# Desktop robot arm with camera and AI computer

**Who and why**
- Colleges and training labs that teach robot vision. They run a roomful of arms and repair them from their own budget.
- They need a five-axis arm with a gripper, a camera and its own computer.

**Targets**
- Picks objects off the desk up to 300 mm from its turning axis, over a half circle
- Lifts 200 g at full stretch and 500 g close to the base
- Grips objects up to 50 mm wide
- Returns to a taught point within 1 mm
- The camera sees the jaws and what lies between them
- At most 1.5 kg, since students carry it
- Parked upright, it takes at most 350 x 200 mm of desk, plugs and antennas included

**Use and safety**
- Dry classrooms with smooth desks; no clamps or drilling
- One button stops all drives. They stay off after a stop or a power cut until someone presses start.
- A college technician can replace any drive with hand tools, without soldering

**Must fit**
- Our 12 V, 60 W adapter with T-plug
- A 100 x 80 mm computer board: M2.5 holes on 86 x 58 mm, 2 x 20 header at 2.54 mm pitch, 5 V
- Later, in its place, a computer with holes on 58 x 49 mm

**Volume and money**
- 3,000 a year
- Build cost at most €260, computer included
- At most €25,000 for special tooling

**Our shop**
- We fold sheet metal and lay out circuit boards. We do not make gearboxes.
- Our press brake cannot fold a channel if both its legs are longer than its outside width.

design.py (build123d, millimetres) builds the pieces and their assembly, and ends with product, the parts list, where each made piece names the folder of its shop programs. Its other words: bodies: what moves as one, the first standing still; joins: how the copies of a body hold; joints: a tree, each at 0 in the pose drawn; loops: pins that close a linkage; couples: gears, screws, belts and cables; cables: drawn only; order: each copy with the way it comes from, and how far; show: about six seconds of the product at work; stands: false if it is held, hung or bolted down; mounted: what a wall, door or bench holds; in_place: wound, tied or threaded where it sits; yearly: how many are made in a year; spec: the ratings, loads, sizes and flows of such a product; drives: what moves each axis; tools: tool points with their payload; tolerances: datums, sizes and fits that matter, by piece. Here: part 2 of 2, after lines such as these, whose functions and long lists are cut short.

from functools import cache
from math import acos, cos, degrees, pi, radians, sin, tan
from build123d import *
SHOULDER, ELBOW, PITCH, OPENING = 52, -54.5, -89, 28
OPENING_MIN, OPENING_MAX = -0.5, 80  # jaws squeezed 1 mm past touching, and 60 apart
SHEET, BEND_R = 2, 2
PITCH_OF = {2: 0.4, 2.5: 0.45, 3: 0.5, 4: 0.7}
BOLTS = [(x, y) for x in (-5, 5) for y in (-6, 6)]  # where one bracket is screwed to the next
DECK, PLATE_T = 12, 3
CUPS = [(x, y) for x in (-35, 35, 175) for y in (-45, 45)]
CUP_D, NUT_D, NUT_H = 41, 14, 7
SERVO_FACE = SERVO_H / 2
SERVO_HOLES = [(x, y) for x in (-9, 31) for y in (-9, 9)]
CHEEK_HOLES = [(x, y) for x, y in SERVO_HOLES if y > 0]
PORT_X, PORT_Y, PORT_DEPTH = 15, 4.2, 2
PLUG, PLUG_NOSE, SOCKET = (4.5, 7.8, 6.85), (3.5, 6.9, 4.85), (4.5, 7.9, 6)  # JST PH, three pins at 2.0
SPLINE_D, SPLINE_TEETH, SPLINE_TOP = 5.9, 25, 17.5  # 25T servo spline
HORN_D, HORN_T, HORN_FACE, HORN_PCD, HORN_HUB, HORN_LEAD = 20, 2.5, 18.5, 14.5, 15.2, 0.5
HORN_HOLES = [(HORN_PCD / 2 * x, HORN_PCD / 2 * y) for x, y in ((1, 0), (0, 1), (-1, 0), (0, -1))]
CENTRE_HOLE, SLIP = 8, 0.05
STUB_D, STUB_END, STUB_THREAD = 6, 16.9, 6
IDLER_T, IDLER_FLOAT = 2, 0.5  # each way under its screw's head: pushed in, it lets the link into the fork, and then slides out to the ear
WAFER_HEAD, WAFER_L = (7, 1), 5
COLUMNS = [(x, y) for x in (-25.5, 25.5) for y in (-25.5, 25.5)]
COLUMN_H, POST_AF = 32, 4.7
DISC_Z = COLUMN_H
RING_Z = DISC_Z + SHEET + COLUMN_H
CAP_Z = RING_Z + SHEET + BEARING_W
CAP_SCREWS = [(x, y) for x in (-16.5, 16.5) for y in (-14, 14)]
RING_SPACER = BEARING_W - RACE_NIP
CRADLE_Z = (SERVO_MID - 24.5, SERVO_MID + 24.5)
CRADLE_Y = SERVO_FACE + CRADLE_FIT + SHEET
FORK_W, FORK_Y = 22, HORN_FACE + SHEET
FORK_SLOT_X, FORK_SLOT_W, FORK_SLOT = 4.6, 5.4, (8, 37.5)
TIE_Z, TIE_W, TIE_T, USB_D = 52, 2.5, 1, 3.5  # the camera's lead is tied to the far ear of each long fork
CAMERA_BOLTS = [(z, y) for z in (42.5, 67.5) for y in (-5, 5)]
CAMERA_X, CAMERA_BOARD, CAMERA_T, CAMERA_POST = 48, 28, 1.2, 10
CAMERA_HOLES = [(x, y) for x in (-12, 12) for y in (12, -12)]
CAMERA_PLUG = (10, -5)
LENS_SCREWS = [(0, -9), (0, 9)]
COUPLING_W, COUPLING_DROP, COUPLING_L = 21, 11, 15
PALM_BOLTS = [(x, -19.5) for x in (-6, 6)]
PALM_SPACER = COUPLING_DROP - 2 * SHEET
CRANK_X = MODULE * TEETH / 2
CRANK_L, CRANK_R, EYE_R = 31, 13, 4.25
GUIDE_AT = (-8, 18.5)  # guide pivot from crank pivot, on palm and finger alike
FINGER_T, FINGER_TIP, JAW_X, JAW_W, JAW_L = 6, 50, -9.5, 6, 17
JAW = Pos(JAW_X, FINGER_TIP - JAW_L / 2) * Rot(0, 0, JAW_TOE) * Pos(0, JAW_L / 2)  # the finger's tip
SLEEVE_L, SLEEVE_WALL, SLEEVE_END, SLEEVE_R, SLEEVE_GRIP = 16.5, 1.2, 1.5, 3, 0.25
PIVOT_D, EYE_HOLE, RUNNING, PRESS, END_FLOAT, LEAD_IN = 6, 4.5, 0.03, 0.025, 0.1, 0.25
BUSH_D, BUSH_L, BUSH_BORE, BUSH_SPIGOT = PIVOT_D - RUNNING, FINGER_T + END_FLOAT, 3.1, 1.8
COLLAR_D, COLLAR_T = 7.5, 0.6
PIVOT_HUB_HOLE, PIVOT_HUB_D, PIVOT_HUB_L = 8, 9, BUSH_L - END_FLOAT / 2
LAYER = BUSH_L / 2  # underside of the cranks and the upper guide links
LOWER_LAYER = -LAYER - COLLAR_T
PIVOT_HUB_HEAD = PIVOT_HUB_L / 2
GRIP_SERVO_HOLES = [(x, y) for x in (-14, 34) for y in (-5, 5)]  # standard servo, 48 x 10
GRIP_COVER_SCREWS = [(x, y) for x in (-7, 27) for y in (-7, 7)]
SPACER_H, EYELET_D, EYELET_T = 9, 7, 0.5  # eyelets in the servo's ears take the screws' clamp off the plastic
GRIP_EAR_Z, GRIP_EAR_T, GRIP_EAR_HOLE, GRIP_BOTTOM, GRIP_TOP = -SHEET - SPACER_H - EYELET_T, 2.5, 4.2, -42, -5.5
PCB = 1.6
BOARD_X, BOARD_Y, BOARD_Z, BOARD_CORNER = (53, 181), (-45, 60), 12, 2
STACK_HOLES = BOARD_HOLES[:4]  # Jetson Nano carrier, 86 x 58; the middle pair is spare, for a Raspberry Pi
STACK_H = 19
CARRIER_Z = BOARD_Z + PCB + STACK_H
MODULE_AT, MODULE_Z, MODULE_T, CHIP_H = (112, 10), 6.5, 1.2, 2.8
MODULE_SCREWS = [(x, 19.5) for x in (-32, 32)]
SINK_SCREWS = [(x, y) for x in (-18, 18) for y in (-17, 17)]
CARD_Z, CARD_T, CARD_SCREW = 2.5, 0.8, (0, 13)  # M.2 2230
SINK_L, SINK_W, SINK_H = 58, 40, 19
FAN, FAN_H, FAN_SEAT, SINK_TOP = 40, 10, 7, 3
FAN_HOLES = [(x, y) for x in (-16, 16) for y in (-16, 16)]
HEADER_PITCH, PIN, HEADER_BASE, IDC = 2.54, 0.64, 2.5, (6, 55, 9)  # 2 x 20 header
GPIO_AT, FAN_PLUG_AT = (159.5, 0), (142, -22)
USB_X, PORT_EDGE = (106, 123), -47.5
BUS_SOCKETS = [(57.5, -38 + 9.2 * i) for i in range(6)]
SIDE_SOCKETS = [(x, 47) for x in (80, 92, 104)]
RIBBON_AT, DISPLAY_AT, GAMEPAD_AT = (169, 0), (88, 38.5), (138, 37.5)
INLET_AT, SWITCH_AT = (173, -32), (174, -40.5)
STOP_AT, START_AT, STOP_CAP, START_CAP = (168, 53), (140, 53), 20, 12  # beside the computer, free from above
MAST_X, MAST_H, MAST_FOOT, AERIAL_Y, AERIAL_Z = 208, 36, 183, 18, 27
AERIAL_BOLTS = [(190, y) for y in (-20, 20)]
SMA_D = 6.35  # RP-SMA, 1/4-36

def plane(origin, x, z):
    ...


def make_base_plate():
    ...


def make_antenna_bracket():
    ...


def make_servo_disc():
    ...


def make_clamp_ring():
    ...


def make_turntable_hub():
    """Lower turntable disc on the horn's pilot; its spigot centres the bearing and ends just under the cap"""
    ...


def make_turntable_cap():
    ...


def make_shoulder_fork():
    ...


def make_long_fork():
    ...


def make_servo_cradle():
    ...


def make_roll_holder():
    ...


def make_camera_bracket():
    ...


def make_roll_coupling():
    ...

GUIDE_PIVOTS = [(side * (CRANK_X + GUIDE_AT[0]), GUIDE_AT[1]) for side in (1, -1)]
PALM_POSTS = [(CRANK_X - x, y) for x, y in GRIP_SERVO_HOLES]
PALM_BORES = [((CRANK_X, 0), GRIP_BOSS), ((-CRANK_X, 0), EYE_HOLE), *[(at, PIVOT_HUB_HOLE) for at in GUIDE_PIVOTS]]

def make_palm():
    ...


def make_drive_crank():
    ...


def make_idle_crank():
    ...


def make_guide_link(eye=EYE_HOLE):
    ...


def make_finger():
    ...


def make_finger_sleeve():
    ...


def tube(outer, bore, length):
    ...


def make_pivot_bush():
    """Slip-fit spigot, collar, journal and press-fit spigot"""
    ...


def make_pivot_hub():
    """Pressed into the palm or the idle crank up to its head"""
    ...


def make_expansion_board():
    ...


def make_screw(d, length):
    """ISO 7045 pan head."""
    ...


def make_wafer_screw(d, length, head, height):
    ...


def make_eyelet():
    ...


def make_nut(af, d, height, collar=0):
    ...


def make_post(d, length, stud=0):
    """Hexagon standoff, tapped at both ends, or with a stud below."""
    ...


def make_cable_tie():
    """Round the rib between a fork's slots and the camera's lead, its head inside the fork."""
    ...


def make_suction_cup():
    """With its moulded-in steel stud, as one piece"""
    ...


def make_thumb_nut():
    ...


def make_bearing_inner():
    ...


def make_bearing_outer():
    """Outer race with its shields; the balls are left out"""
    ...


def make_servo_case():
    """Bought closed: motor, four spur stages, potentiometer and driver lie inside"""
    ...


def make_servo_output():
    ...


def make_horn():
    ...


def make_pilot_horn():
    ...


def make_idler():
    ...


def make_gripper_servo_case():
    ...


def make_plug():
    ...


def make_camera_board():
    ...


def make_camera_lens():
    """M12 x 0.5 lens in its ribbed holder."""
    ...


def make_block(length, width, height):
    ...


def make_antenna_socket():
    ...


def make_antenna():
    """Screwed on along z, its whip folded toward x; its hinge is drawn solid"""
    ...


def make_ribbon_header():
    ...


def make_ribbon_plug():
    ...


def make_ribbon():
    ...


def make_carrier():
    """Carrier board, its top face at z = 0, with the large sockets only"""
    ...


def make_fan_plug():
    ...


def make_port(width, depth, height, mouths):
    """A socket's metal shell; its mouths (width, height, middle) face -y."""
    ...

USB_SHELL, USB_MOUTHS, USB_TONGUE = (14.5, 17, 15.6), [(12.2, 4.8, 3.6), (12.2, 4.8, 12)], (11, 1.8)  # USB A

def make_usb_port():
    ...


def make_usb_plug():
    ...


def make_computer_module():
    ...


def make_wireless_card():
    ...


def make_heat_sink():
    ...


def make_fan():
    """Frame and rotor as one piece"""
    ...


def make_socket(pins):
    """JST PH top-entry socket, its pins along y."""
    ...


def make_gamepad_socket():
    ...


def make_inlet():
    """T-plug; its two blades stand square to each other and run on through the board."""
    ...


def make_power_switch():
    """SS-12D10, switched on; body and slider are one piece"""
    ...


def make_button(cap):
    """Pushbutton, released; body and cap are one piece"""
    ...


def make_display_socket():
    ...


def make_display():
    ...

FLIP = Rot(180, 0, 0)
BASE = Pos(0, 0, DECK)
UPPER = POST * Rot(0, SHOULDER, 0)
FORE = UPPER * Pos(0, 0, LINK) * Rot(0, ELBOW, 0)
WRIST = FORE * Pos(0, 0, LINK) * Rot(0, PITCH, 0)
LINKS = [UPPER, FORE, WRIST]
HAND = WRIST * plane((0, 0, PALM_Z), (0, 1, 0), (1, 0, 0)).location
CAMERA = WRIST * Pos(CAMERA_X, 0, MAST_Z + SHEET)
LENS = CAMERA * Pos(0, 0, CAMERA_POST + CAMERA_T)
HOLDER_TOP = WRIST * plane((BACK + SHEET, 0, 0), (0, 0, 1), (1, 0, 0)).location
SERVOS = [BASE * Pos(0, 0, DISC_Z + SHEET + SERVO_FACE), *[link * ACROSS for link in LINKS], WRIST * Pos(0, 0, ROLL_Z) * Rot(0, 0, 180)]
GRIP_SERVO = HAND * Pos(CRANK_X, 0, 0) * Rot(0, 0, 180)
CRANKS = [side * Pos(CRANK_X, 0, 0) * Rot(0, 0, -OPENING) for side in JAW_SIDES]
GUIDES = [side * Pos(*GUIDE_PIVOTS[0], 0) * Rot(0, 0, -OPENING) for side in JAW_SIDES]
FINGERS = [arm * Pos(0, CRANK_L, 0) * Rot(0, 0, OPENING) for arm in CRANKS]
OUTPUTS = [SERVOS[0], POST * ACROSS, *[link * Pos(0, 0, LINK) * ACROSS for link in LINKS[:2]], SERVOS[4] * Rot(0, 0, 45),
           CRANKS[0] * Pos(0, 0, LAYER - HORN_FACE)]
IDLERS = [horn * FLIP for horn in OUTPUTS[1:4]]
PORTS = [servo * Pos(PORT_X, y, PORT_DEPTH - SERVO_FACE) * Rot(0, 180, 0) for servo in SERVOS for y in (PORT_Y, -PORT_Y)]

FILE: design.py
SLEEVES = [finger * JAW * Pos(0, SLEEVE_END - SLEEVE_L) * Rot(-90, 0, 0) for finger in FINGERS]

BOARD = BASE * Pos(0, 0, BOARD_Z + PCB)
CARRIER = BASE * Pos(0, 0, CARRIER_Z + PCB)
CORE = CARRIER * Pos(*MODULE_AT)
SINK = CORE * Pos(0, 0, MODULE_Z + CHIP_H)
BUS_PLUGS = [BOARD * Pos(*at, SOCKET[2] - PLUG_NOSE[2]) for at in BUS_SOCKETS[:4]]
USB_PLUG = CARRIER * Pos(USB_X[0], PORT_EDGE, USB_MOUTHS[1][2])
AERIALS = [BASE * plane((MAST_X - SHEET, y, AERIAL_Z), (0, 0, 1), (1, 0, 0)).location for y in (-AERIAL_Y, AERIAL_Y)]


def on(frame, points, z=0):
    """Places at height z in a frame."""
    return [frame * Pos(x, y, z) for x, y in points]


def under(frame, points, z):
    """The same, upside down."""
    return [place * FLIP for place in on(frame, points, z)]


def upright(frames, z):
    """Places on the gripper's pivots, at height z over the palm."""
    return on(HAND, [tuple((HAND.inverse() * f).position)[:2] for f in frames], z)


GUIDE_PINS = [f for arm in GUIDES for f in (arm, arm * Pos(0, CRANK_L, 0))]
GUIDE_LAYERS = [(LAYER, LOWER_LAYER - SHEET), (-LAYER - SHEET, -LOWER_LAYER)]  # the idle side's frame is upside down
IDLE_PIN = HAND * Pos(-CRANK_X, 0, 0)
PIVOT_BUSHES = upright(GUIDE_PINS + FINGERS, LOWER_LAYER - BUSH_SPIGOT) + [IDLE_PIN * Pos(0, 0, BUSH_L + COLLAR_T + BUSH_SPIGOT) * FLIP]
PIVOT_HUBS = [*under(HAND, GUIDE_PIVOTS, PIVOT_HUB_HEAD), IDLE_PIN * Pos(0, 0, LAYER - PIVOT_HUB_HEAD)]
LOCK_NUTS = [at * FLIP for at in upright(GUIDE_PINS, LOWER_LAYER - SHEET) + PIVOT_BUSHES[4:]]

HORN_SCREWS = [s for disc in OUTPUTS + IDLERS for s in on(disc, HORN_HOLES, HORN_FACE + SHEET)]
CASE_SCREWS = (under(SERVOS[0], SERVO_HOLES, -SERVO_FACE - SHEET)
               + [s for servo in SERVOS[1:4] for s in on(servo, CHEEK_HOLES, CRADLE_Y) + under(servo, CHEEK_HOLES, -CRADLE_Y)]
               + on(SERVOS[4], SERVO_HOLES, SERVO_FACE + SHEET))
WEB_SCREWS = [s for link in LINKS for s in on(link, BOLTS, CRADLE_Z[1] + SHEET)] + on(HOLDER_TOP, CAMERA_BOLTS)

if __name__ == "__main__":
    assembly = Compound(children=[
        BASE * make_base_plate(),  # Base plate-1
        *[at * make_suction_cup() for at in on(Pos(), CUPS)],  # Suction cup
        *[at * make_thumb_nut() for at in on(BASE, CUPS)],  # Thumb nut
        *[at * make_post(3, COLUMN_H) for at in on(BASE, COLUMNS)],  # Lower column
        *[at * make_post(3, COLUMN_H, 6) for at in on(BASE, COLUMNS, DISC_Z + SHEET)],  # Upper column
        *[at * make_post(3, RING_SPACER, 6) for at in on(BASE, COLUMNS, RING_Z + SHEET)],  # Ring spacer
        *[at * make_screw(3, 8) for at in under(BASE, COLUMNS, -PLATE_T)],  # Column screw
        *[at * make_screw(3, 6) for at in on(BASE, COLUMNS, CAP_Z + SHEET)],  # Ring screw
        BASE * Pos(0, 0, DISC_Z) * make_servo_disc(),  # Servo disc-1
        *[BASE * Pos(0, 0, z) * make_clamp_ring() for z in (RING_Z, CAP_Z)],  # Clamp ring
        BASE * Pos(0, 0, RING_Z + SHEET) * make_bearing_outer(),  # Bearing outer ring-1
        BASE * Pos(0, 0, RING_Z + SHEET) * make_bearing_inner(),  # Bearing inner ring-1
        BASE * Pos(0, 0, RING_Z) * make_turntable_hub(),  # Turntable hub-1
        BASE * Pos(0, 0, CAP_Z) * make_turntable_cap(),  # Turntable cap-1
        *[at * make_screw(2, 6) for at in on(BASE, CAP_SCREWS, CAP_Z + SHEET)],  # Cap screw
        BASE * Pos(0, 0, CAP_Z + SHEET) * make_shoulder_fork(),  # Shoulder fork-1
        *[at * make_screw(3, 10) for at in on(BASE, BOLTS, CAP_Z + 2 * SHEET)],  # Fork screw
        *[at * make_nut(5.5, 3, 2.4, 1.6) for at in under(BASE, BOLTS, CAP_Z)],  # Fork nut
        *[at * make_servo_case() for at in SERVOS],  # Servo case
        *[at * make_servo_output() for at in OUTPUTS[:5]],  # Servo output
        GRIP_SERVO * make_gripper_servo_case(),  # Gripper servo case-1
        OUTPUTS[5] * make_servo_output(),  # Gripper servo output-1
        *[at * make_wafer_screw(2, 6, 3.4, 1.1) for at in under(GRIP_SERVO, GRIP_COVER_SCREWS, GRIP_BOTTOM + 1)],  # Gripper cover screw
        *[at * make_eyelet() for at in on(GRIP_SERVO, GRIP_SERVO_HOLES, GRIP_EAR_Z)],  # Servo eyelet
        *[at * make_horn() for at in OUTPUTS[1:4]],  # Horn
        *[at * make_pilot_horn() for at in OUTPUTS[:1] + OUTPUTS[4:]],  # Pilot horn
        *[at * make_idler() for at in IDLERS],  # Idler disc
        *[at * Pos(0, 0, -STUB_END) * FLIP * make_wafer_screw(3, WAFER_L, *WAFER_HEAD) for at in SERVOS[1:4]],  # Idler screw
        *[at * Pos(0, 0, HORN_FACE) * make_screw(3, 6) for at in OUTPUTS],  # Spline screw
        *[at * make_screw(2, 4) for at in HORN_SCREWS],  # Horn screw
        *[at * make_screw(2, 6) for at in CASE_SCREWS],  # Case screw
        *[at * make_screw(3, 4) for at in WEB_SCREWS],  # Web screw
        *[at * make_plug() for at in BUS_PLUGS[3:] + PORTS[1:] + BUS_PLUGS[:3]],  # Bus plug
        *[at * make_servo_cradle() for at in LINKS],  # Servo cradle
        *[at * Pos(0, 0, CRADLE_Z[1]) * make_long_fork() for at in LINKS[:2]],  # Long fork
        *[at * Pos(0, 0, TIE_Z) * make_cable_tie() for at in LINKS[:2]],  # Cable tie
        WRIST * make_roll_holder(),  # Roll holder-1
        WRIST * make_camera_bracket(),  # Camera bracket-1
        *[at * make_post(2, CAMERA_POST) for at in on(CAMERA, CAMERA_HOLES[:3])],  # Camera post
        *[at * make_screw(2, 5) for at in under(CAMERA, CAMERA_HOLES[:3], -SHEET) + on(LENS, CAMERA_HOLES[:3])],  # Camera screw
        CAMERA * Pos(0, 0, CAMERA_POST) * make_camera_board(),  # Camera board-1
        LENS * make_camera_lens(),  # Camera lens-1
        *[at * make_screw(2, 5) for at in under(CAMERA, LENS_SCREWS, CAMERA_POST)],  # Lens screw
        CAMERA * Pos(*CAMERA_PLUG, CAMERA_POST) * FLIP * make_block(5, 9, 7),  # Camera plug-1
        HAND * make_roll_coupling(),  # Roll coupling-1
        *[at * tube(7, 3.2, PALM_SPACER) for at in on(HAND, PALM_BOLTS, SHEET - COUPLING_DROP)],  # Palm spacer
        *[at * make_screw(3, 12) for at in on(HAND, PALM_BOLTS)],  # Palm screw
        HAND * make_palm(),  # Palm-1
        *[at * make_post(3, SPACER_H) for at in on(HAND, PALM_POSTS, -SHEET - SPACER_H)],  # Servo spacer
        *[at * make_screw(3, 6) for at in on(HAND, PALM_POSTS) + under(HAND, PALM_POSTS, GRIP_EAR_Z - GRIP_EAR_T)],  # Spacer screw
        CRANKS[0] * Pos(0, 0, LAYER) * make_drive_crank(),  # Drive crank-1
        CRANKS[1] * Pos(0, 0, -LAYER - SHEET) * make_idle_crank(),  # Idle crank-1
        *[at * Pos(0, 0, z) * make_guide_link() for at, heights in zip(GUIDES, GUIDE_LAYERS) for z in heights],  # Guide link
        *[at * make_finger() for at in FINGERS],  # Finger
        *[at * make_finger_sleeve() for at in SLEEVES],  # Finger sleeve
        *[at * make_pivot_bush() for at in PIVOT_BUSHES],  # Pivot bush
        *[at * make_pivot_hub() for at in PIVOT_HUBS],  # Pivot hub
        *[at * make_screw(3, 16) for at in upright(GUIDE_PINS, LAYER + SHEET)],  # Guide screw
        *[at * make_screw(3, 16) for at in upright(FINGERS, LAYER + SHEET)],  # Crank screw
        IDLE_PIN * Pos(0, 0, -SHEET) * FLIP * make_screw(3, 16),  # Idle screw-1
        *[at * make_nut(5.5, 3, 2.4, 1.6) for at in LOCK_NUTS],  # Lock nut
        *[at * make_post(2.5, BOARD_Z) for at in on(BASE, STACK_HOLES)],  # Board post
        *[at * make_post(2.5, STACK_H, 6) for at in on(BOARD, STACK_HOLES)],  # Computer post
        *[at * make_screw(2.5, 8) for at in under(BASE, STACK_HOLES, -PLATE_T)],  # Post screw
        *[at * make_screw(2.5, 5) for at in on(CARRIER, STACK_HOLES)],  # Board screw
        BASE * Pos(0, 0, BOARD_Z) * make_expansion_board(),  # Expansion board-1
        *[at * make_socket(3) for at in on(BOARD, BUS_SOCKETS)],  # Bus socket
        *[at * Rot(0, 0, 90) * make_socket(4) for at in on(BOARD, SIDE_SOCKETS)],  # Accessory socket
        BOARD * Pos(*GAMEPAD_AT) * make_gamepad_socket(),  # Gamepad socket-1
        BOARD * Pos(*INLET_AT) * make_inlet(),  # Power inlet-1
        BOARD * Pos(*SWITCH_AT) * make_power_switch(),  # Power switch-1
        BOARD * Pos(*STOP_AT) * make_button(STOP_CAP),  # Stop button-1
        BOARD * Pos(*START_AT) * make_button(START_CAP),  # Start button-1
        BOARD * Pos(*RIBBON_AT) * make_ribbon_header(),  # Ribbon header-1
        BOARD * Pos(*DISPLAY_AT) * make_display_socket(),  # Display socket-1
        BOARD * Pos(*DISPLAY_AT, 8.5) * make_display(),  # Display board-1
        BOARD * Pos(DISPLAY_AT[0] - 19, DISPLAY_AT[1], 8.5 + HEADER_BASE + 1.2) * make_block(30, 11.5, 1.5),  # Display glass-1
        CARRIER * make_carrier(),  # Computer carrier-1
        CORE * Pos(0, 0, MODULE_Z) * make_computer_module(),  # Computer module-1
        *[at * make_screw(2.5, 5) for at in on(CORE, MODULE_SCREWS, MODULE_Z + MODULE_T)],  # Module screw
        *[at * make_screw(2, 5) for at in under(CORE, SINK_SCREWS, MODULE_Z)],  # Sink screw
        CORE * Pos(0, 0, CARD_Z) * make_wireless_card(),  # Wireless card-1
        CORE * Pos(*CARD_SCREW, CARD_Z + CARD_T) * make_screw(2, 4),  # Card screw-1
        SINK * make_heat_sink(),  # Heat sink-1
        CARRIER * Pos(87, PORT_EDGE) * make_port(18, 17, 17, [(14, 4.6, 4), (16, 5, 12.5)]),  # Video port-1
        *[CARRIER * Pos(x, PORT_EDGE) * make_usb_port() for x in USB_X],  # USB port
        CARRIER * Pos(141, PORT_EDGE) * make_port(16, 21, 13.5, [(12, 8.5, 7)]),  # Network port-1
        CARRIER * Pos(156, PORT_EDGE) * make_port(7.5, 6, 3, [(6.8, 2, 1.5)]),  # Micro USB port-1
        CARRIER * Pos(*FAN_PLUG_AT) * Rot(0, 0, 90) * make_fan_plug(),  # Fan plug-1
        SINK * Pos(0, 0, SINK_H) * make_fan(),  # Fan-1
        *[at * make_screw(3, 10) for at in on(SINK, FAN_HOLES, SINK_H + FAN_SEAT)],  # Fan screw
        USB_PLUG * make_usb_plug(),  # USB plug-1
        *[at * make_ribbon_plug() for at in (BOARD * Pos(*RIBBON_AT, HEADER_BASE), CARRIER * Pos(*GPIO_AT, HEADER_BASE))],  # Ribbon plug
        BASE * make_ribbon(),  # Ribbon cable-1
        BASE * make_antenna_bracket(),  # Antenna bracket-1
        *[at * make_screw(3, 5) for at in on(BASE, AERIAL_BOLTS, SHEET)],  # Bracket screw
        *[at * make_antenna_socket() for at in AERIALS],  # Antenna socket
        *[at * Pos(0, 0, SHEET) * make_nut(8, SMA_D, 2) for at in AERIALS],  # Antenna nut
        *[at * Pos(0, 0, 6.5) * make_antenna() for at in AERIALS],  # Antenna
    ])


# ---------------------------------------------------------------- product
def names(piece, first, last=None):
    """Copies first to last of a piece."""
    return [f"{piece}-{i}" for i in range(first, (last or first) + 1)]


def fours(piece, k):
    """The k-th set of four copies."""
    return names(piece, 4 * k - 3, 4 * k)


def spot(frame, x=0, y=0, z=0):
    return [round(v, 3) for v in (frame * Pos(x, y, z)).position]


def way(frame, x=0, y=0, z=1):
    return [round(v, 6) for v in ((frame * Pos(x, y, z)).position - frame.position).normalized()]


def put(copies, frame=BASE, toward=(0, 0, 1), travel=20):
    return {"put": [copies] if isinstance(copies, str) else copies, "from": way(frame, *toward), "travel": travel}


def move(frame, x, y, z):
    return [round(v, 4) for v in (frame * Pos(x, y, z)).position - frame.position]


def thread(d, z0, z1, at=(0, 0), male=False, pitch=None):
    return {"male": male, "d": d, "pitch": pitch or PITCH_OF[d], "from": [*at, z0], "to": [*at, z1]}


def bracket(folder, finish, material="aluminium 5052-H32"):
    return {"folder": folder, "material": material, "finish": finish}


def bought(name, finish, material, grams, threads=None):
    return {"bought": name, "finish": finish, "material": material, "grams": grams, **({"threads": threads} if threads else {})}


def post(d, length, grams, stud=0):
    depth = min(7, length - 1.5) if stud else min(7, length / 2)
    ends = [thread(d, length, length - depth), thread(d, 0, -stud, male=True) if stud else thread(d, 0, depth)]
    return bought(f"brass standoff M{d} x {length:g}" + (f" + {stud}" if stud else ""), "brass", "brass C360", grams, ends)


def jigged(seat, z, bores, *more):
    """Tolerances of a plate with reamed pivots: its seat at height z, then its first two bores, are the datums."""
    return {"datums": [[*seat, z], *[[x + d / 2, y, z + SHEET / 2] for (x, y), d in bores[:2]]],
            "features": [*[{"at": [*at, z + SHEET / 2], "d": d, "size": "H7", "position": 0.05} for at, d in bores], *more]}


def lead(*points, colours=("black rubber",) * 3, d=1.3):
    """Wires side by side. A point is (body, frame, place, heading, the step from wire to wire)."""
    def wire(k):
        return [[body, spot(frame, *(Vector(at) + Vector(step) * k)), way(frame, *heading)] for body, frame, at, heading, step in points]
    return [{"d": d, "finish": colour, "through": wire(i - (len(colours) - 1) / 2)} for i, colour in enumerate(colours)]


def plug_end(body, place, sign):
    """A lead leaves (1) or enters (-1) the plug at this place. Every lead runs pin to pin: ground, supply and data along the plug's y."""
    return (body, place, (0, 0, PLUG[2] - 1), (0, 0, sign), (0, 2, 0))


GREEN, BLACK = "#0ba36f anodised", "#1b1b1d anodised"
BUS_SERVO = "serial bus servo 15 kgf cm, 6 to 7.4 V, 3 A stall, metal gears 300:1, potentiometer"
GRIP_UNIT = "serial bus servo 6 kgf cm, 6 to 7.4 V, 1.5 A stall, metal gears, potentiometer"
BEARING = "ball bearing 6810-ZZ, 50 x 65 x 7"
CAMERA_UNIT = "USB camera module 0.3 MP, M12 lens 110 degrees, 5 V 0.5 W"
COMPUTER = "Jetson Nano B01 carrier board, 5 V"
CORE_UNIT = "Jetson Nano module 4 GB with heat sink, 5 V 10 W"
DISPLAY = "OLED module 0.91 inch, I2C, 3.3 V"
RIBBON = "40-way ribbon cable, 26 AWG, with two IDC sockets, 2.54 mm, 2 A a contact"
HORN_THREADS, IDLER_THREADS = ([thread(2, HORN_FACE, HORN_FACE - t, at) for at in HORN_HOLES] for t in (HORN_T, IDLER_T))
OUTPUT_THREAD = [thread(3, SPLINE_TOP, SPLINE_TOP - 7)]
UP, DOWN = (0, 0, 1), (0, 0, -1)
AXIS_BODIES = ["upper arm", "forearm", "wrist"]
COMPUTER_PORTS = ["Video port-1", "USB port-1", "USB port-2", "Network port-1", "Micro USB port-1"]
SOLDERED = [*names("Bus socket", 1, 6), *names("Accessory socket", 1, 3), "Gamepad socket-1", "Power inlet-1", "Power switch-1",
            "Ribbon header-1", "Display socket-1", "Stop button-1", "Start button-1"]
HORN_OF = dict(enumerate(["Pilot horn-1", *names("Horn", 1, 3), *names("Pilot horn", 2, 3)], 1))
GRIP_PARTS = ["Gripper servo case-1", "Gripper servo output-1", *fours("Gripper cover screw", 1)]
BOARD_PLUGS = [*names("Bus plug", 11, 13), "Bus plug-1"]
CAMERA_PARTS = ["Camera board-1", "Camera lens-1", "Camera plug-1"]


def output_of(k):
    """What turns with the shaft of servo k."""
    shaft = "Gripper servo output-1" if k == 6 else f"Servo output-{k}"
    idler = [f"Idler disc-{k - 1}", *fours("Horn screw", k + 5)] if 2 <= k <= 4 else []
    return [shaft, HORN_OF[k], f"Spline screw-{k}", *fours("Horn screw", k), *idler]


def case_of(k):
    """What stays with the case of servo k."""
    idler = [f"Idler screw-{k - 1}"] if k <= 4 else []
    return [f"Servo case-{k}", *fours("Case screw", k), *names("Bus plug", 2 * k - 1, 2 * k), *idler]


def cradle_steps(k, next_bracket):
    """Cradle k takes the next bracket, then its servo with horn and idler."""
    link, screws = LINKS[k - 1], fours("Case screw", k + 1)
    return [{"put": [f"Servo cradle-{k}"]}, put(next_bracket, link), put(fours("Web screw", k), link, travel=50),
            put([f"Servo case-{k + 1}", f"Servo output-{k + 1}"], link, (-1, 0, 0), 35),
            put(screws[:2], link, (0, 1, 0)), put(screws[2:], link, (0, -1, 0)),
            put(f"Horn-{k}", link, (0, 1, 0)), put(f"Idler disc-{k}", link, (0, -1, 0)), put(f"Idler screw-{k}", link, (0, -1, 0))]


def joint_steps(k, parent):
    """Link k goes between the ears of the fork below it."""
    return [put("@" + AXIS_BODIES[k - 1], parent, travel=40), put(fours("Horn screw", k + 1) + [f"Spline screw-{k + 1}"], BASE, (0, 1, 0)),
            put(fours("Horn screw", k + 6), BASE, (0, -1, 0)), put(names("Bus plug", 2 * k + 1, 2 * k + 2), BASE, (0, -1, 0))]


def fork_loop(k):
    """Through the slots of link k's fork, where a lead keeps its slack, to the next servo."""
    body, link, x = AXIS_BODIES[k - 1], LINKS[k - 1], FORK_SLOT_X
    return [(body, link, (-3, -26, 32), (0, 0, 1), (1.4, 0, 0)),
            (body, link, (-x, -19.5, 56), (0, 1, 0), (1.4, 0, 0)),
            (body, link, (-3, 2, 57.5), (0.1, 1, 0), (1.4, 0, 0)),
            (body, link, (0, 9, 50.5), (0.3, 0, -1), (1.4, 0, 0)),
            (body, link, (3, 2, 43.5), (0.1, -1, 0), (1.4, 0, 0)),
            (body, link, (x, -19.5, 48), (0, -1, 0.3), (1.4, 0, 0)),
            (body, link, (3, -28, 66), (0, 0, 1), (1.4, 0, 0)),
            plug_end(AXIS_BODIES[k], PORTS[2 * k + 2], -1)]


def riser(k):
    """From bus socket k + 1 under the servo disc, through its slot and up to the shoulder; three such leads lie on each other as one."""
    t, y = 1.35 * (k - 1), BUS_SOCKETS[k][1]
    return [plug_end("base", BUS_PLUGS[k], 1),
            ("base", BASE, (50, 0.6 * y - 8, 31), (-1, 0.5, -0.2), (0.7, 1.3, 0)),
            ("base", BASE, (36, -14, 15 + t), (-1, 0.3, -0.6), (0.4, 1.4, 0)),
            ("base", BASE, (10, -4, 9 + t), (-1, 0.2, 0), (0.3, 1.4, 0)),
            ("base", BASE, (-7, -10, 12 + t), (-0.2, -1, 0.4), (-1.4, 0.3, 0)),
            ("base", BASE, (-6, -21 + t, 33), (0.2, -0.1, 1), (-1.5, 0, 0)),
            ("base", BASE, (4, -41 + t, 55 + t / 2), (0.3, -0.6, 1), (-1.4, 0, 0)),
            ("turntable", BASE, (9, -46 + t, 88), (0, 0.1, 1), (-1.4, 0, 0))]


product = {
    "name": "Desktop vision robot arm with gripper",
    "yearly": 3000,
    "pieces": {
        "Base plate": {**bracket("base_plate", BLACK), "threads": [thread(3, 0, -PLATE_T, at) for at in AERIAL_BOLTS]},
        "Antenna bracket": bracket("antenna_bracket", BLACK),
        "Servo disc": bracket("servo_disc", GREEN),
        "Clamp ring": bracket("clamp_ring", GREEN),
        "Turntable hub": bracket("turntable_hub", GREEN, "aluminium 6061-T6"),
        "Turntable cap": bracket("turntable_cap", GREEN),
        "Shoulder fork": bracket("shoulder_fork", GREEN),
        "Servo cradle": bracket("servo_cradle", GREEN),
        "Long fork": bracket("long_fork", GREEN),
        "Roll holder": bracket("roll_holder", GREEN),
        "Camera bracket": bracket("camera_bracket", BLACK),
        "Roll coupling": bracket("roll_coupling", BLACK),
        "Palm": bracket("palm", BLACK),
        "Drive crank": bracket("drive_crank", BLACK, "aluminium 6061-T6"),
        "Idle crank": bracket("idle_crank", BLACK, "aluminium 6061-T6"),
        "Guide link": bracket("guide_link", BLACK),
        "Finger": bracket("finger", BLACK, "aluminium 6061-T6"),
        "Finger sleeve": bracket("finger_sleeve", "black rubber", "rubber NBR"),
        "Pivot bush": bracket("pivot_bush", "steel", "stainless steel 303"),
        "Pivot hub": bracket("pivot_hub", "brass", "brass C360"),
        "Expansion board": bracket("expansion_board", "black plastic", "FR4"),
        "Servo case": bought(BUS_SERVO, "#232326 plastic", "PA6-GF30", 45,
                             [thread(3, -STUB_END, STUB_THREAD - STUB_END),
                              *[thread(2, z, z * (1 - 5 / SERVO_FACE), at) for at in SERVO_HOLES for z in (SERVO_FACE, -SERVO_FACE)]]),
        "Servo output": bought(BUS_SERVO, "steel", "steel C45", 3, OUTPUT_THREAD),
        "Gripper servo case": bought(GRIP_UNIT, "#232326 plastic", "PA6-GF30", 40),
        "Gripper servo output": bought(GRIP_UNIT, "steel", "steel C45", 3, OUTPUT_THREAD),
        "Gripper cover screw": bought(GRIP_UNIT, "steel", "steel C45", 0.2),
        "Servo eyelet": bought("servo mounting eyelet 4.2 x 3, flange 7", "brass", "brass C260", 0.25),
        "Pilot horn": bought("servo horn 25T, disc 20 mm with 8 mm pilot", "aluminium", "aluminium 6061-T6", 2.2, HORN_THREADS),
        "Horn": bought("servo horn 25T, disc 20 mm", "aluminium", "aluminium 6061-T6", 2.1, HORN_THREADS),
        "Idler disc": bought("servo idler disc 20 mm", "aluminium", "aluminium 6061-T6", 1.8, IDLER_THREADS),
        "Idler screw": bought("wafer head screw M3 x 5, head 7 x 1", "blackened steel", "cold-heading steel C10C", 0.5, [thread(3, 0, -WAFER_L, male=True)]),
        "Bus plug": bought("JST PHR-3 plug, keyed", "white plastic", "PA6", 0.2),
        "Bearing outer ring": bought(BEARING, "steel", "bearing steel 100Cr6", 31),
        "Bearing inner ring": bought(BEARING, "steel", "bearing steel 100Cr6", 21),
        "Suction cup": bought("suction cup 41 mm with M4 stud", "clear", "PVC", 6, [thread(4, DECK - PLATE_T, DECK + NUT_H, male=True)]),
        "Thumb nut": bought("thumb nut M4, clear", "#e9e9e6 plastic", "PC", 1, [thread(4, NUT_H, 0)]),
        "Lower column": post(3, COLUMN_H, 4.4),
        "Upper column": post(3, COLUMN_H, 5, 6),
        "Ring spacer": post(3, RING_SPACER, 1.1, 6),  # cut to this length by its supplier
        "Servo spacer": post(3, SPACER_H, 1),
        "Camera post": post(2, CAMERA_POST, 0.4),
        "Board post": post(2.5, BOARD_Z, 1.4),
        "Computer post": post(2.5, STACK_H, 3, 6),
        # Horn, spline, web, cap, ring, palm and spacer screws go in with thread lock
        # Web and palm screws hold in the 2 mm sheet itself: four turns, 2 kN each against 0.4 kN at most
        "Column screw": {"bought": "ISO7045 M3x8"},
        "Ring screw": {"bought": "ISO7045 M3x6"},
        "Cap screw": {"bought": "ISO7045 M2x6"},
        "Spline screw": {"bought": "ISO7045 M3x6"},
        "Horn screw": {"bought": "ISO7045 M2x4"},
        "Case screw": {"bought": "ISO7045 M2x6", "finish": "blackened steel"},
        "Web screw": {"bought": "ISO7045 M3x4"},
        "Camera screw": {"bought": "ISO7045 M2x5"},
        "Palm screw": {"bought": "ISO7045 M3x12"},
        "Spacer screw": {"bought": "ISO7045 M3x6"},
        "Guide screw": {"bought": "ISO7045 M3x16"},
        "Crank screw": {"bought": "ISO7045 M3x16"},
        "Idle screw": {"bought": "ISO7045 M3x16"},
        "Post screw": {"bought": "ISO7045 M2.5x8"},
        "Board screw": {"bought": "ISO7045 M2.5x5"},
        "Module screw": {"bought": "ISO7045 M2.5x5"},
        "Sink screw": {"bought": "ISO7045 M2x5"},
        "Card screw": {"bought": "ISO7045 M2x4"},
        "Lens screw": {"bought": "ISO7045 M2x5", "finish": "blackened steel"},
        "Fan screw": {"bought": "ISO7045 M3x10", "finish": "blackened steel"},
        "Bracket screw": {"bought": "ISO7045 M3x5", "finish": "blackened steel"},
        "Fork screw": {"bought": "ISO7045 M3x10"},
        "Fork nut": {"bought": "ISO10511 M3"},
        "Lock nut": {"bought": "ISO10511 M3"},
        "Cable tie": bought("cable tie 2.5 x 100, cut off", "black plastic", "PA6", 0.1),
        "Palm spacer": bought(f"nylon spacer 7 x 3.2 x {PALM_SPACER}", "white plastic", "PA6", 0.3),
        "Camera board": bought(CAMERA_UNIT, "#20242c plastic", "FR4", 3),
        "Camera lens": bought(CAMERA_UNIT, "black plastic", "ABS", 5, [thread(2, 0, 4, at) for at in LENS_SCREWS]),
        "Camera plug": bought(CAMERA_UNIT, "white plastic", "PA6", 0.4),
        "USB plug": bought("USB A plug, moulded on the camera's lead", "black plastic", "PVC", 5),
        "Computer carrier": bought(COMPUTER, "#1d1f1c plastic", "FR4", 44,
                                   [*[thread(2.5, MODULE_Z, 0, (MODULE_AT[0] + x, MODULE_AT[1] + y)) for x, y in MODULE_SCREWS],
                                    thread(2, CARD_Z, -PCB, (MODULE_AT[0], MODULE_AT[1] + CARD_SCREW[1]))]),
        "Computer module": bought(CORE_UNIT, "#1d1f1c plastic", "FR4", 17),
        "Wireless card": bought("M.2 2230 wireless card, 2.4 and 5 GHz", "steel", "FR4", 3),

        "Heat sink": bought(CORE_UNIT, BLACK, "aluminium 6063-T6", 52,
                            [*[thread(3, SINK_H, SINK_H - SINK_TOP, at) for at in FAN_HOLES], *[thread(2, 0, 3, at) for at in SINK_SCREWS]]),
        "Video port": bought(COMPUTER, "steel", "steel DC01", 7),
        "USB port": bought(COMPUTER, "steel", "steel DC01", 5),
        "Network port": bought(COMPUTER, "steel", "steel DC01", 6),
        "Micro USB port": bought(COMPUTER, "steel", "steel DC01", 0.5),
        "Fan": bought("fan 40 x 40 x 10, 5 V 0.6 W", "black plastic", "PBT-GF30", 14),
        "Fan plug": bought("fan plug, 2.54 mm, keyed", "white plastic", "PA6", 0.5),
        "Ribbon plug": bought(RIBBON, "black plastic", "PBT-GF30", 4),
        "Ribbon cable": bought(RIBBON, "#c4c6c8 plastic", "PVC", 6),
        "Display board": bought(DISPLAY, "#1c4fa0 plastic", "FR4", 1.5),
        "Display glass": bought(DISPLAY, "black plastic", "glass", 1.2),
        "Bus socket": bought("JST B3B-PH-K socket", "white plastic", "PA6", 0.3),
        "Accessory socket": bought("JST B4B-PH-K socket", "white plastic", "PA6", 0.4),
        "Gamepad socket": bought("gamepad receiver socket, 9 pins", "#24262e plastic", "ABS", 5),
        "Power inlet": bought("T-plug, male, 12 V 25 A", "#c8231b plastic", "PA6", 2),
        "Power switch": bought("slide switch SPDT, 12 V 6 A", "black plastic", "PA6", 2),
        "Stop button": bought("momentary pushbutton for circuit boards, normally closed, red cap 20 mm", "#c8231b plastic", "PA6", 3),
        "Start button": bought("momentary pushbutton for circuit boards, normally open, green cap 12 mm", "#0ba36f plastic", "PA6", 2),
        "Ribbon header": bought("pin header 2 x 20, 2.54 mm", "black plastic", "PBT-GF30", 2.5),
        "Display socket": bought("socket strip 1 x 4, 2.54 mm", "black plastic", "PBT-GF30", 0.4),
        "Antenna socket": bought("RP-SMA bulkhead socket with coaxial lead", "brass", "brass C360", 3, [thread(SMA_D, 0, 11, male=True, pitch=0.7)]),
        "Antenna nut": bought("SMA nut 1/4-36", "brass", "brass C360", 0.4, [thread(SMA_D, 0, 2, pitch=0.7)]),
        "Antenna": bought("hinged antenna 2.4 and 5 GHz, RP-SMA", "black plastic", "ABS", 8, [thread(SMA_D, 0, 5, pitch=0.7)]),
    },
    "bodies": {
        "base": ["Base plate-1"],
        "turntable": ["Turntable hub-1", "Turntable cap-1", "Bearing inner ring-1", "Shoulder fork-1", *fours("Cap screw", 1),
                      *fours("Fork screw", 1), *fours("Fork nut", 1), *output_of(1), *output_of(2)],
        "upper arm": ["Servo cradle-1", "Long fork-1", "Cable tie-1", *fours("Web screw", 1), *case_of(2), *output_of(3)],
        "forearm": ["Servo cradle-2", "Long fork-2", "Cable tie-2", *fours("Web screw", 2), *case_of(3), *output_of(4)],
        "wrist": ["Servo cradle-3", "Roll holder-1", "Camera bracket-1", *names("Web screw", 9, 16), *case_of(4), *case_of(5),
                  *CAMERA_PARTS, *names("Lens screw", 1, 2), *names("Camera post", 1, 3), *names("Camera screw", 1, 6)],
        "hand": ["Palm-1", "Roll coupling-1", *output_of(5), *names("Palm spacer", 1, 2), *names("Palm screw", 1, 2), "Gripper servo case-1",
                 *fours("Gripper cover screw", 1), *fours("Servo eyelet", 1), *fours("Servo spacer", 1), *names("Spacer screw", 1, 8),
                 *names("Pivot hub", 1, 2), "Pivot bush-7", "Idle screw-1", "Lock nut-7"],
        "drive crank": ["Drive crank-1", *output_of(6), "Pivot bush-5", "Crank screw-1", "Lock nut-5"],
        "idle crank": ["Idle crank-1", "Pivot hub-3", "Pivot bush-6", "Crank screw-2", "Lock nut-6"],
        **{f"{side} guide": [copy for piece in ("Guide link", "Pivot bush", "Guide screw", "Lock nut") for copy in names(piece, 2 * k - 1, 2 * k)]
           for k, side in ((1, "drive"), (2, "idle"))},
        "drive finger": ["Finger-1", "Finger sleeve-1"],
        "idle finger": ["Finger-2", "Finger sleeve-2"],
    },
    "joins": [
        *[[f"Bus plug-{i}", f"Servo case-{(i + 1) // 2}", "press"] for i in range(2, 11)],
        *[[plug, f"Bus socket-{k}", "press"] for k, plug in enumerate(BOARD_PLUGS, 1)],
        *[[f"Pivot bush-{k}", eye, "press"] for k, eye in enumerate(["Guide link-1"] * 2 + ["Guide link-3"] * 2 + ["Drive crank-1", "Idle crank-1", "Palm-1"], 1)],
        *[[f"Pivot hub-{k}", seat, "press"] for k, seat in enumerate(("Palm-1", "Palm-1", "Idle crank-1"), 1)],
        *[[eyelet, "Gripper servo case-1", "press"] for eyelet in fours("Servo eyelet", 1)],
        *[[f"Finger sleeve-{k}", f"Finger-{k}", "press"] for k in (1, 2)],
        *[[copy, "Expansion board-1", "solder"] for copy in SOLDERED],
        *[[copy, "Computer carrier-1", "solder"] for copy in COMPUTER_PORTS],
        ["Camera plug-1", "Camera board-1", "solder"],
        ["Display glass-1", "Display board-1", "glue"],
        ["Display board-1", "Display socket-1", "press"],
        ["Ribbon plug-1", "Ribbon header-1", "press"],
        ["Ribbon plug-2", "Computer carrier-1", "press"],
        ["Fan plug-1", "Computer carrier-1", "press"],
        ["USB plug-1", "USB port-1", "press"],
        *[[f"Cable tie-{k}", f"Long fork-{k}", "tie"] for k in (1, 2)],
    ],
    # The ranges are the controller's. Folded far back or down, the arm can reach the computer or the plate.
    "joints": [
        {"name": "base", "type": "hinge", "on": "base", "moves": "turntable", "at": spot(BASE, z=RING_Z), "axis": [0, 0, 1], "range": [-90, 90]},
        *[{"name": name, "type": "hinge", "on": parent, "moves": body, "at": spot(link), "axis": [0, 1, 0], "range": [-90 - angle, 90 - angle]}
          for name, parent, body, link, angle in zip(("shoulder", "elbow", "wrist pitch"), ["turntable"] + AXIS_BODIES, AXIS_BODIES, LINKS, (SHOULDER, ELBOW, PITCH))],
        {"name": "wrist roll", "type": "hinge", "on": "wrist", "moves": "hand", "at": spot(OUTPUTS[4], z=SERVO_FACE), "axis": way(WRIST), "range": [-135, 135]},
        {"name": "grip", "type": "hinge", "on": "hand", "moves": "drive crank", "at": spot(CRANKS[0]), "axis": way(HAND, z=-1),
         "range": [OPENING_MIN - OPENING, OPENING_MAX - OPENING]},
        {"name": "idle crank", "type": "hinge", "on": "hand", "moves": "idle crank", "at": spot(CRANKS[1]), "axis": way(HAND, z=-1)},
        *[{"name": f"{side} {part}", "type": "hinge", "on": parent, "moves": f"{side} {part}", "at": spot(frame), "axis": way(HAND)}
          for side, guide, finger in zip(("drive", "idle"), GUIDES, FINGERS) for part, parent, frame in (("guide", "hand", guide), ("finger", f"{side} crank", finger))],
    ],
    "loops": [{"between": [f"{side} guide", f"{side} finger"], "at": spot(guide, y=CRANK_L), "axis": way(HAND)} for side, guide in zip(("drive", "idle"), GUIDES)],
    "couples": [{"follows": "idle crank", "drive": "grip", "ratio": -1, "between": ["Idle crank-1", "Drive crank-1"]}],
    # Peak is the servos' stall torque, and speed is without load; with 200 g at full reach the shoulder can only move gently.
    # Their maker gives no lasting torque, so rated is taken as half of the peak
    "drives": [*[{"joint": joint, "by": [f"Servo case-{k}", f"Servo output-{k}"], "rated": 0.74, "peak": 1.47, "speed": 200, "brake": False}
                 for k, joint in enumerate(("base", "shoulder", "elbow", "wrist pitch", "wrist roll"), 1)],
               {"joint": "grip", "by": ["Gripper servo case-1", "Gripper servo output-1"], "rated": 0.3, "peak": 0.59, "speed": 300, "brake": False}],
    "tools": [{"on": "Finger sleeve-1", "at": spot(SLEEVES[0], -JAW_W / 2 - SLEEVE_WALL, 0, 4), "payload_kg": 0.2}],
    # Rails, all from the expansion board, which takes 12 V 5 A at the T-plug through switch, fuse and reverse guard:
    #   7.4 V, twice 5 A (two step-downs): servos 1 to 6, each with its own driver and potentiometer, on four three-wire bus leads of 24 AWG.
    #     A servo's bridge chops, so it holds a torque on stall current x (torque / stall torque)^2; it draws its stall current for some
    #     hundredths of a second at a start. Each lead has a resettable fuse (2.6 A, 2.1 A when warm) that guards its 2 A plugs against a blocked arm.
    #     Holding 200 g at full reach:
    #       rail A, sockets 2 and 3: servo 2, at both its ports, 1.3 A each (1.5 A each at stall); socket 4: servo 1, 0.75 A at its rated torque
    #       rail B, socket 1: servos 3, 4, 5 and 6, chained, 1.15 + 0.4 + 0 + 0.4 A
    #     That is 5.3 A
    #   5.1 V 3 A (step-down, 3.15 A fuse): computer through two wires of the ribbon; from the computer, fan by its red and black lead and camera by its USB lead
    #   3.3 V 0.1 A (linear): controller, stop latch, and the display through its socket
    # A flip-flop enables both 7.4 V rails. The stop button, the controller and a loss of supply clear it; only the start button sets it.
    # The servos have no brakes, so the arm sinks at a stop.
    "cables": [
        *lead(plug_end("base", BUS_PLUGS[3], 1),
              ("base", BASE, (49, -9, 31), (-1, 0.2, -0.2), (0.3, 1.4, 0)),
              ("base", BASE, (38, -5, 22), (-1, 0.2, -0.7), (0, 1.4, 0)),
              ("base", BASE, (24, -PORT_Y, 18), (-1, 0, 0), (0, 1.4, 0)),
              plug_end("base", PORTS[1], -1)),
        *lead(*riser(0), ("upper arm", UPPER, (1, -34, 14), (-0.3, 0.4, 1), (1.4, 0, 0)), *fork_loop(1)),
        *lead(*riser(1), plug_end("upper arm", PORTS[3], -1)),
        *lead(*riser(2), plug_end("upper arm", PORTS[2], -1)),
        *lead(plug_end("forearm", PORTS[5], 1), *fork_loop(2)),
        *lead(plug_end("wrist", PORTS[7], 1),
              ("wrist", WRIST, (-15, -27, 15), (-1, 0, 0), (0, 0, 1.4)),
              ("wrist", WRIST, (-22, -13, 22), (0, 1, 0.8), (0, -0.9, 1.1)),
              ("wrist", WRIST, (-16, -PORT_Y, 33), (0.3, 0, 1), (0, -1.6, 0)),
              plug_end("wrist", PORTS[8], -1)),
        *lead(plug_end("wrist", PORTS[9], 1),
              ("wrist", WRIST, (-26, 2, 35), (-1, -0.2, 0.2), (0, -1.4, 0)),
              ("wrist", WRIST, (-37, 0, 54), (-0.2, 0.1, 1), (0, -1.4, 0)),
              ("wrist", WRIST, (-37, 14, 64), (0.2, 1, -0.2), (0, 0.3, 1.4)),
              ("wrist", WRIST, (-31, 38, 46), (0.2, 1, 0), (-0.2, 0.2, 1.4)),
              ("wrist", WRIST, (-35, 44, 68), (-0.2, -0.3, 1), (0, -1.4, -0.3)),
              ("hand", HAND, (37, -13, -39), (-0.1, 1, 0), (-1.4, 0, 0)),
              ("hand", GRIP_SERVO, (-11, 0, GRIP_BOTTOM + 2.5), (1, 0, 0), (0, -1.4, 0))),
        {"d": USB_D, "finish": "black rubber", "through": [
            [body, spot(frame, *at), way(frame, *heading)] for body, frame, at, heading in (
                ("wrist", CAMERA, (CAMERA_PLUG[0] - 2.5, CAMERA_PLUG[1], 6), (-0.8, 0.5, -0.4)),
                ("wrist", CAMERA, (0, 0, -1), (-0.5, 0.5, -0.7)),
                ("wrist", WRIST, (28, 21, 22), (-1, 0.4, -0.3)),
                ("forearm", FORE, (-2, 27, 78), (0.3, -0.1, -1)),
                ("forearm", FORE, (0, FORK_Y + USB_D / 2, TIE_Z), (0, 0, -1)),
                ("forearm", FORE, (7, 29, 8), (0, 0, -1)),
                ("upper arm", UPPER, (0, FORK_Y + USB_D / 2, TIE_Z), (0, 0, -1)),
                ("turntable", BASE, (22, 42, 100), (0.1, 0.8, -1)),
                ("base", BASE, (26, 56, 58), (-0.1, 0, -1)),
                ("base", BASE, (6, 34, 20), (-0.7, -0.8, -0.1)),
                ("base", BASE, (-19, 0, 19), (0, -1, 0)),
                ("base", BASE, (-6, -31, 19), (1, -0.6, 0)),
                ("base", BASE, (58, -60, 22), (1, -0.5, 0.1)),
                ("base", BASE, (81, -93, 29), (1, -0.9, 0.6)),
                ("base", USB_PLUG, (0, -30, 0), (0, 1, 0)))]},
        *lead(("base", SINK, (FAN / 2, 10, SINK_H + 6), (1, 0, 0.3), (0, 1.2, 0)),
              ("base", BASE, (160, 4, 77), (0.4, -1, -0.1), (1.2, 0.5, 0)),
              ("base", BASE, (146, -19, 62), (-0.6, -0.3, -0.8), (1, -0.6, -0.5)),
              ("base", CARRIER, (*FAN_PLUG_AT, 14), (0, 0, -1), (2.5, 0, 0)), colours=("red plastic", "black plastic"), d=1.1),
        *[{"d": 1.1, "finish": "black rubber", "through": [
            ["base", spot(CORE, x, 12, CARD_Z + CARD_T + 0.6), [0, 1, 0]],
            ["base", spot(CORE, x + 3, 25, 3), [0.4, 1, -0.1]],
            ["base", spot(CARRIER, 135, 39 + x / 4, -3), [1, 0, 0]],
            ["base", spot(BASE, 180, 35 + x / 4, 30), [1, -0.3, 0]],
            ["base", spot(aerial, z=-7), [1, 0, 0]]]} for x, aerial in zip((6, -6), AERIALS)],
    ],
    "order": [
        {"put": ["Base plate-1"]},
        put(fours("Lower column", 1)), put(fours("Column screw", 1), toward=DOWN),
        put(fours("Board post", 1)), put(fours("Post screw", 1), toward=DOWN),
        put(names("Suction cup", 1, 6), toward=DOWN), put(names("Thumb nut", 1, 6)),
        put("Antenna bracket-1"), put(names("Bracket screw", 1, 2)),
        put(names("Antenna socket", 1, 2), toward=(-1, 0, 0)), put(names("Antenna nut", 1, 2), toward=(1, 0, 0)),
        {"group": "base servo", "steps": [
            {"put": ["Servo disc-1"]}, put(["Servo case-1", "Servo output-1"]), put(fours("Case screw", 1), toward=DOWN),
            put("Bus plug-2", toward=DOWN)]},
        put("@base servo"), put(fours("Upper column", 1)), put("Clamp ring-1"), put(fours("Ring spacer", 1)),
        {"group": "hub", "steps": [{"put": ["Turntable hub-1"]}, put(HORN_OF[1], toward=DOWN), put(fours("Horn screw", 1))]},
        put("@hub"), put("Spline screw-1"), put(["Bearing outer ring-1", "Bearing inner ring-1"]),
        {"group": "cap", "steps": [{"put": ["Turntable cap-1"]}, put("Shoulder fork-1"), put(fours("Fork screw", 1)), put(fours("Fork nut", 1), toward=DOWN)]},
        put("@cap"), put(fours("Cap screw", 1)),
        put("Clamp ring-2", travel=45), put(fours("Ring screw", 1)),  # tightened last, when the bearing has found the servo's axis
        {"group": "upper arm", "steps": cradle_steps(1, "Long fork-1")}, *joint_steps(1, BASE),
        {"group": "forearm", "steps": cradle_steps(2, "Long fork-2")}, *joint_steps(2, UPPER),
        {"group": "wrist", "steps": [
            *cradle_steps(3, "Roll holder-1"),
            {"put": ["Servo case-5", "Servo output-5"], "path": [move(WRIST, 0, 0, SERVO_FACE - SPLINE_TOP - 0.1), move(WRIST, -50, 0, 0)]},
            put(fours("Case screw", 5), WRIST), put(HORN_OF[5], WRIST), put("Spline screw-5", WRIST),
            {"put": names("Bus plug", 9, 10), "path": [move(WRIST, 0, 0, -PORT_DEPTH - 1.4), move(WRIST, -30, 0, 0)]},
            put("Camera bracket-1", HOLDER_TOP), put(fours("Web screw", 4), HOLDER_TOP),
            put(names("Camera post", 1, 3), WRIST), put(names("Camera screw", 1, 3), WRIST, DOWN),
            {"group": "camera", "steps": [{"put": CAMERA_PARTS}, put(names("Lens screw", 1, 2), WRIST, DOWN)]},
            put("@camera", WRIST), put(names("Camera screw", 4, 6), WRIST)]},
        *joint_steps(3, FORE),
        put("Roll coupling-1", WRIST), put(fours("Horn screw", 5), WRIST),
        # Each bush is pressed through its finger or hub, so the linkage holds together before its screws go in.
        {"group": "gripper", "steps": [
            {"put": ["Palm-1"]}, put(names("Pivot hub", 1, 2), HAND),
            put(fours("Servo spacer", 1), HAND, DOWN), put(fours("Spacer screw", 1), HAND),
            {"group": "idle crank", "steps": [{"put": ["Idle crank-1"]}, put("Pivot hub-3", HAND, DOWN)]},
            put("@idle crank", HAND), put("Pivot bush-7", HAND), put("Idle screw-1", HAND, DOWN), put("Lock nut-7", HAND),
            {"group": "gripper servo", "steps": [{"put": GRIP_PARTS}, put(fours("Servo eyelet", 1), HAND)]},
            put("@gripper servo", HAND, DOWN), put(fours("Spacer screw", 2), HAND, DOWN, 35),
            put(HORN_OF[6], HAND), put("Spline screw-6", HAND), put("Drive crank-1", HAND), put(fours("Horn screw", 6), HAND),
            put(names("Finger", 1, 2), HAND, DOWN), put(names("Pivot bush", 5, 6), HAND, DOWN),
            put(["Guide link-1", "Guide link-3"], HAND), put(fours("Pivot bush", 1), HAND, DOWN, 45),
            put(names("Crank screw", 1, 2) + fours("Guide screw", 1), HAND),
            put(["Guide link-2", "Guide link-4"], HAND, DOWN, 45), put(names("Lock nut", 1, 6), HAND, DOWN),
            *[put(f"Finger sleeve-{k}", sleeve) for k, sleeve in enumerate(SLEEVES, 1)]]},
        put(names("Palm spacer", 1, 2), HAND), put("@gripper", HAND, travel=60), put(names("Palm screw", 1, 2), HAND),
        {"group": "board", "steps": [{"put": ["Expansion board-1"]}, put(SOLDERED)]},
        put("@board", travel=30), put(fours("Computer post", 1)),
        put(BOARD_PLUGS), put(["Display board-1", "Display glass-1"]),
        put(["Computer carrier-1", *COMPUTER_PORTS], travel=15), put(fours("Board screw", 1)), put("Wireless card-1"), put("Card screw-1"),
        {"group": "module", "steps": [{"put": ["Computer module-1", "Heat sink-1"]}, put(fours("Sink screw", 1), toward=DOWN)]},
        put("@module"), put(names("Module screw", 1, 2)), put("Fan-1"), put(fours("Fan screw", 1)), put("Fan plug-1"),
        put(["Ribbon plug-1", "Ribbon plug-2", "Ribbon cable-1"], travel=40), put("USB plug-1", toward=(0, -1, 0)),
        put(names("Antenna", 1, 2), toward=(1, 0, 0)), {"put": names("Cable tie", 1, 2), "in_place": "tied"},
    ],
    "show": [
        {"move": {"base": 55, "shoulder": -75, "elbow": -15, "wrist pitch": 15, "grip": 30}, "seconds": 1.4},
        {"move": {"shoulder": -84, "elbow": -3}, "seconds": 0.5},
        {"move": {"grip": 0}, "seconds": 0.4},
        {"move": {"shoulder": -55, "elbow": 5, "wrist pitch": 25}, "seconds": 0.7},
        {"move": {"base": -55, "wrist roll": 90}, "seconds": 1.1},
        {"move": {"shoulder": -84, "elbow": -3, "wrist pitch": 15}, "seconds": 0.7},
        {"move": {"grip": 30}, "seconds": 0.4},
        {"move": {"base": 0, "shoulder": 0, "elbow": 0, "wrist pitch": 0, "wrist roll": 0, "grip": 0}, "seconds": 1.3},
    ],
    # Near shut, an error between two pivots shows six times at the jaw. Fingers and hubs must stay shorter than the bushes' journals.
    "tolerances": {
        "Palm": jigged((0, 0), -SHEET, PALM_BORES),
        **{piece: jigged((0, CRANK_L / 2), 0, [((0, 0), d), ((0, CRANK_L), EYE_HOLE)])
           for piece, d in (("Drive crank", CENTRE_HOLE), ("Idle crank", PIVOT_HUB_HOLE), ("Guide link", EYE_HOLE))},
        "Finger": jigged((-4, 9), -FINGER_T / 2, [((0, 0), PIVOT_D), (GUIDE_AT, PIVOT_D)], {"at": [-4, 9, FINGER_T / 2], "place": 0.07}),
        "Pivot bush": {"datums": [[COLLAR_D / 2 - 0.3, 0, BUSH_SPIGOT + COLLAR_T]],
                       "features": [{"at": [EYE_HOLE / 2 + 0.2, 0, BUSH_SPIGOT + COLLAR_T + BUSH_L], "place": 0.02}]},
        "Pivot hub": {"datums": [[PIVOT_D / 2 + 0.3, 0, 0]], "features": [{"at": [PIVOT_D / 2 + 0.3, 0, PIVOT_HUB_L], "place": 0.02}]},
    },
    "stands": False,
    "mounted": names("Suction cup", 1, 6),
    # The load is the 500 g that it may carry close to its base.
    "spec": {"grams": 1267, "volts": 12, "watts": 60, "loads": [{"on": f"Finger-{k}", "newtons": 2.5, "way": [0, 0, -1]} for k in (1, 2)]},
}
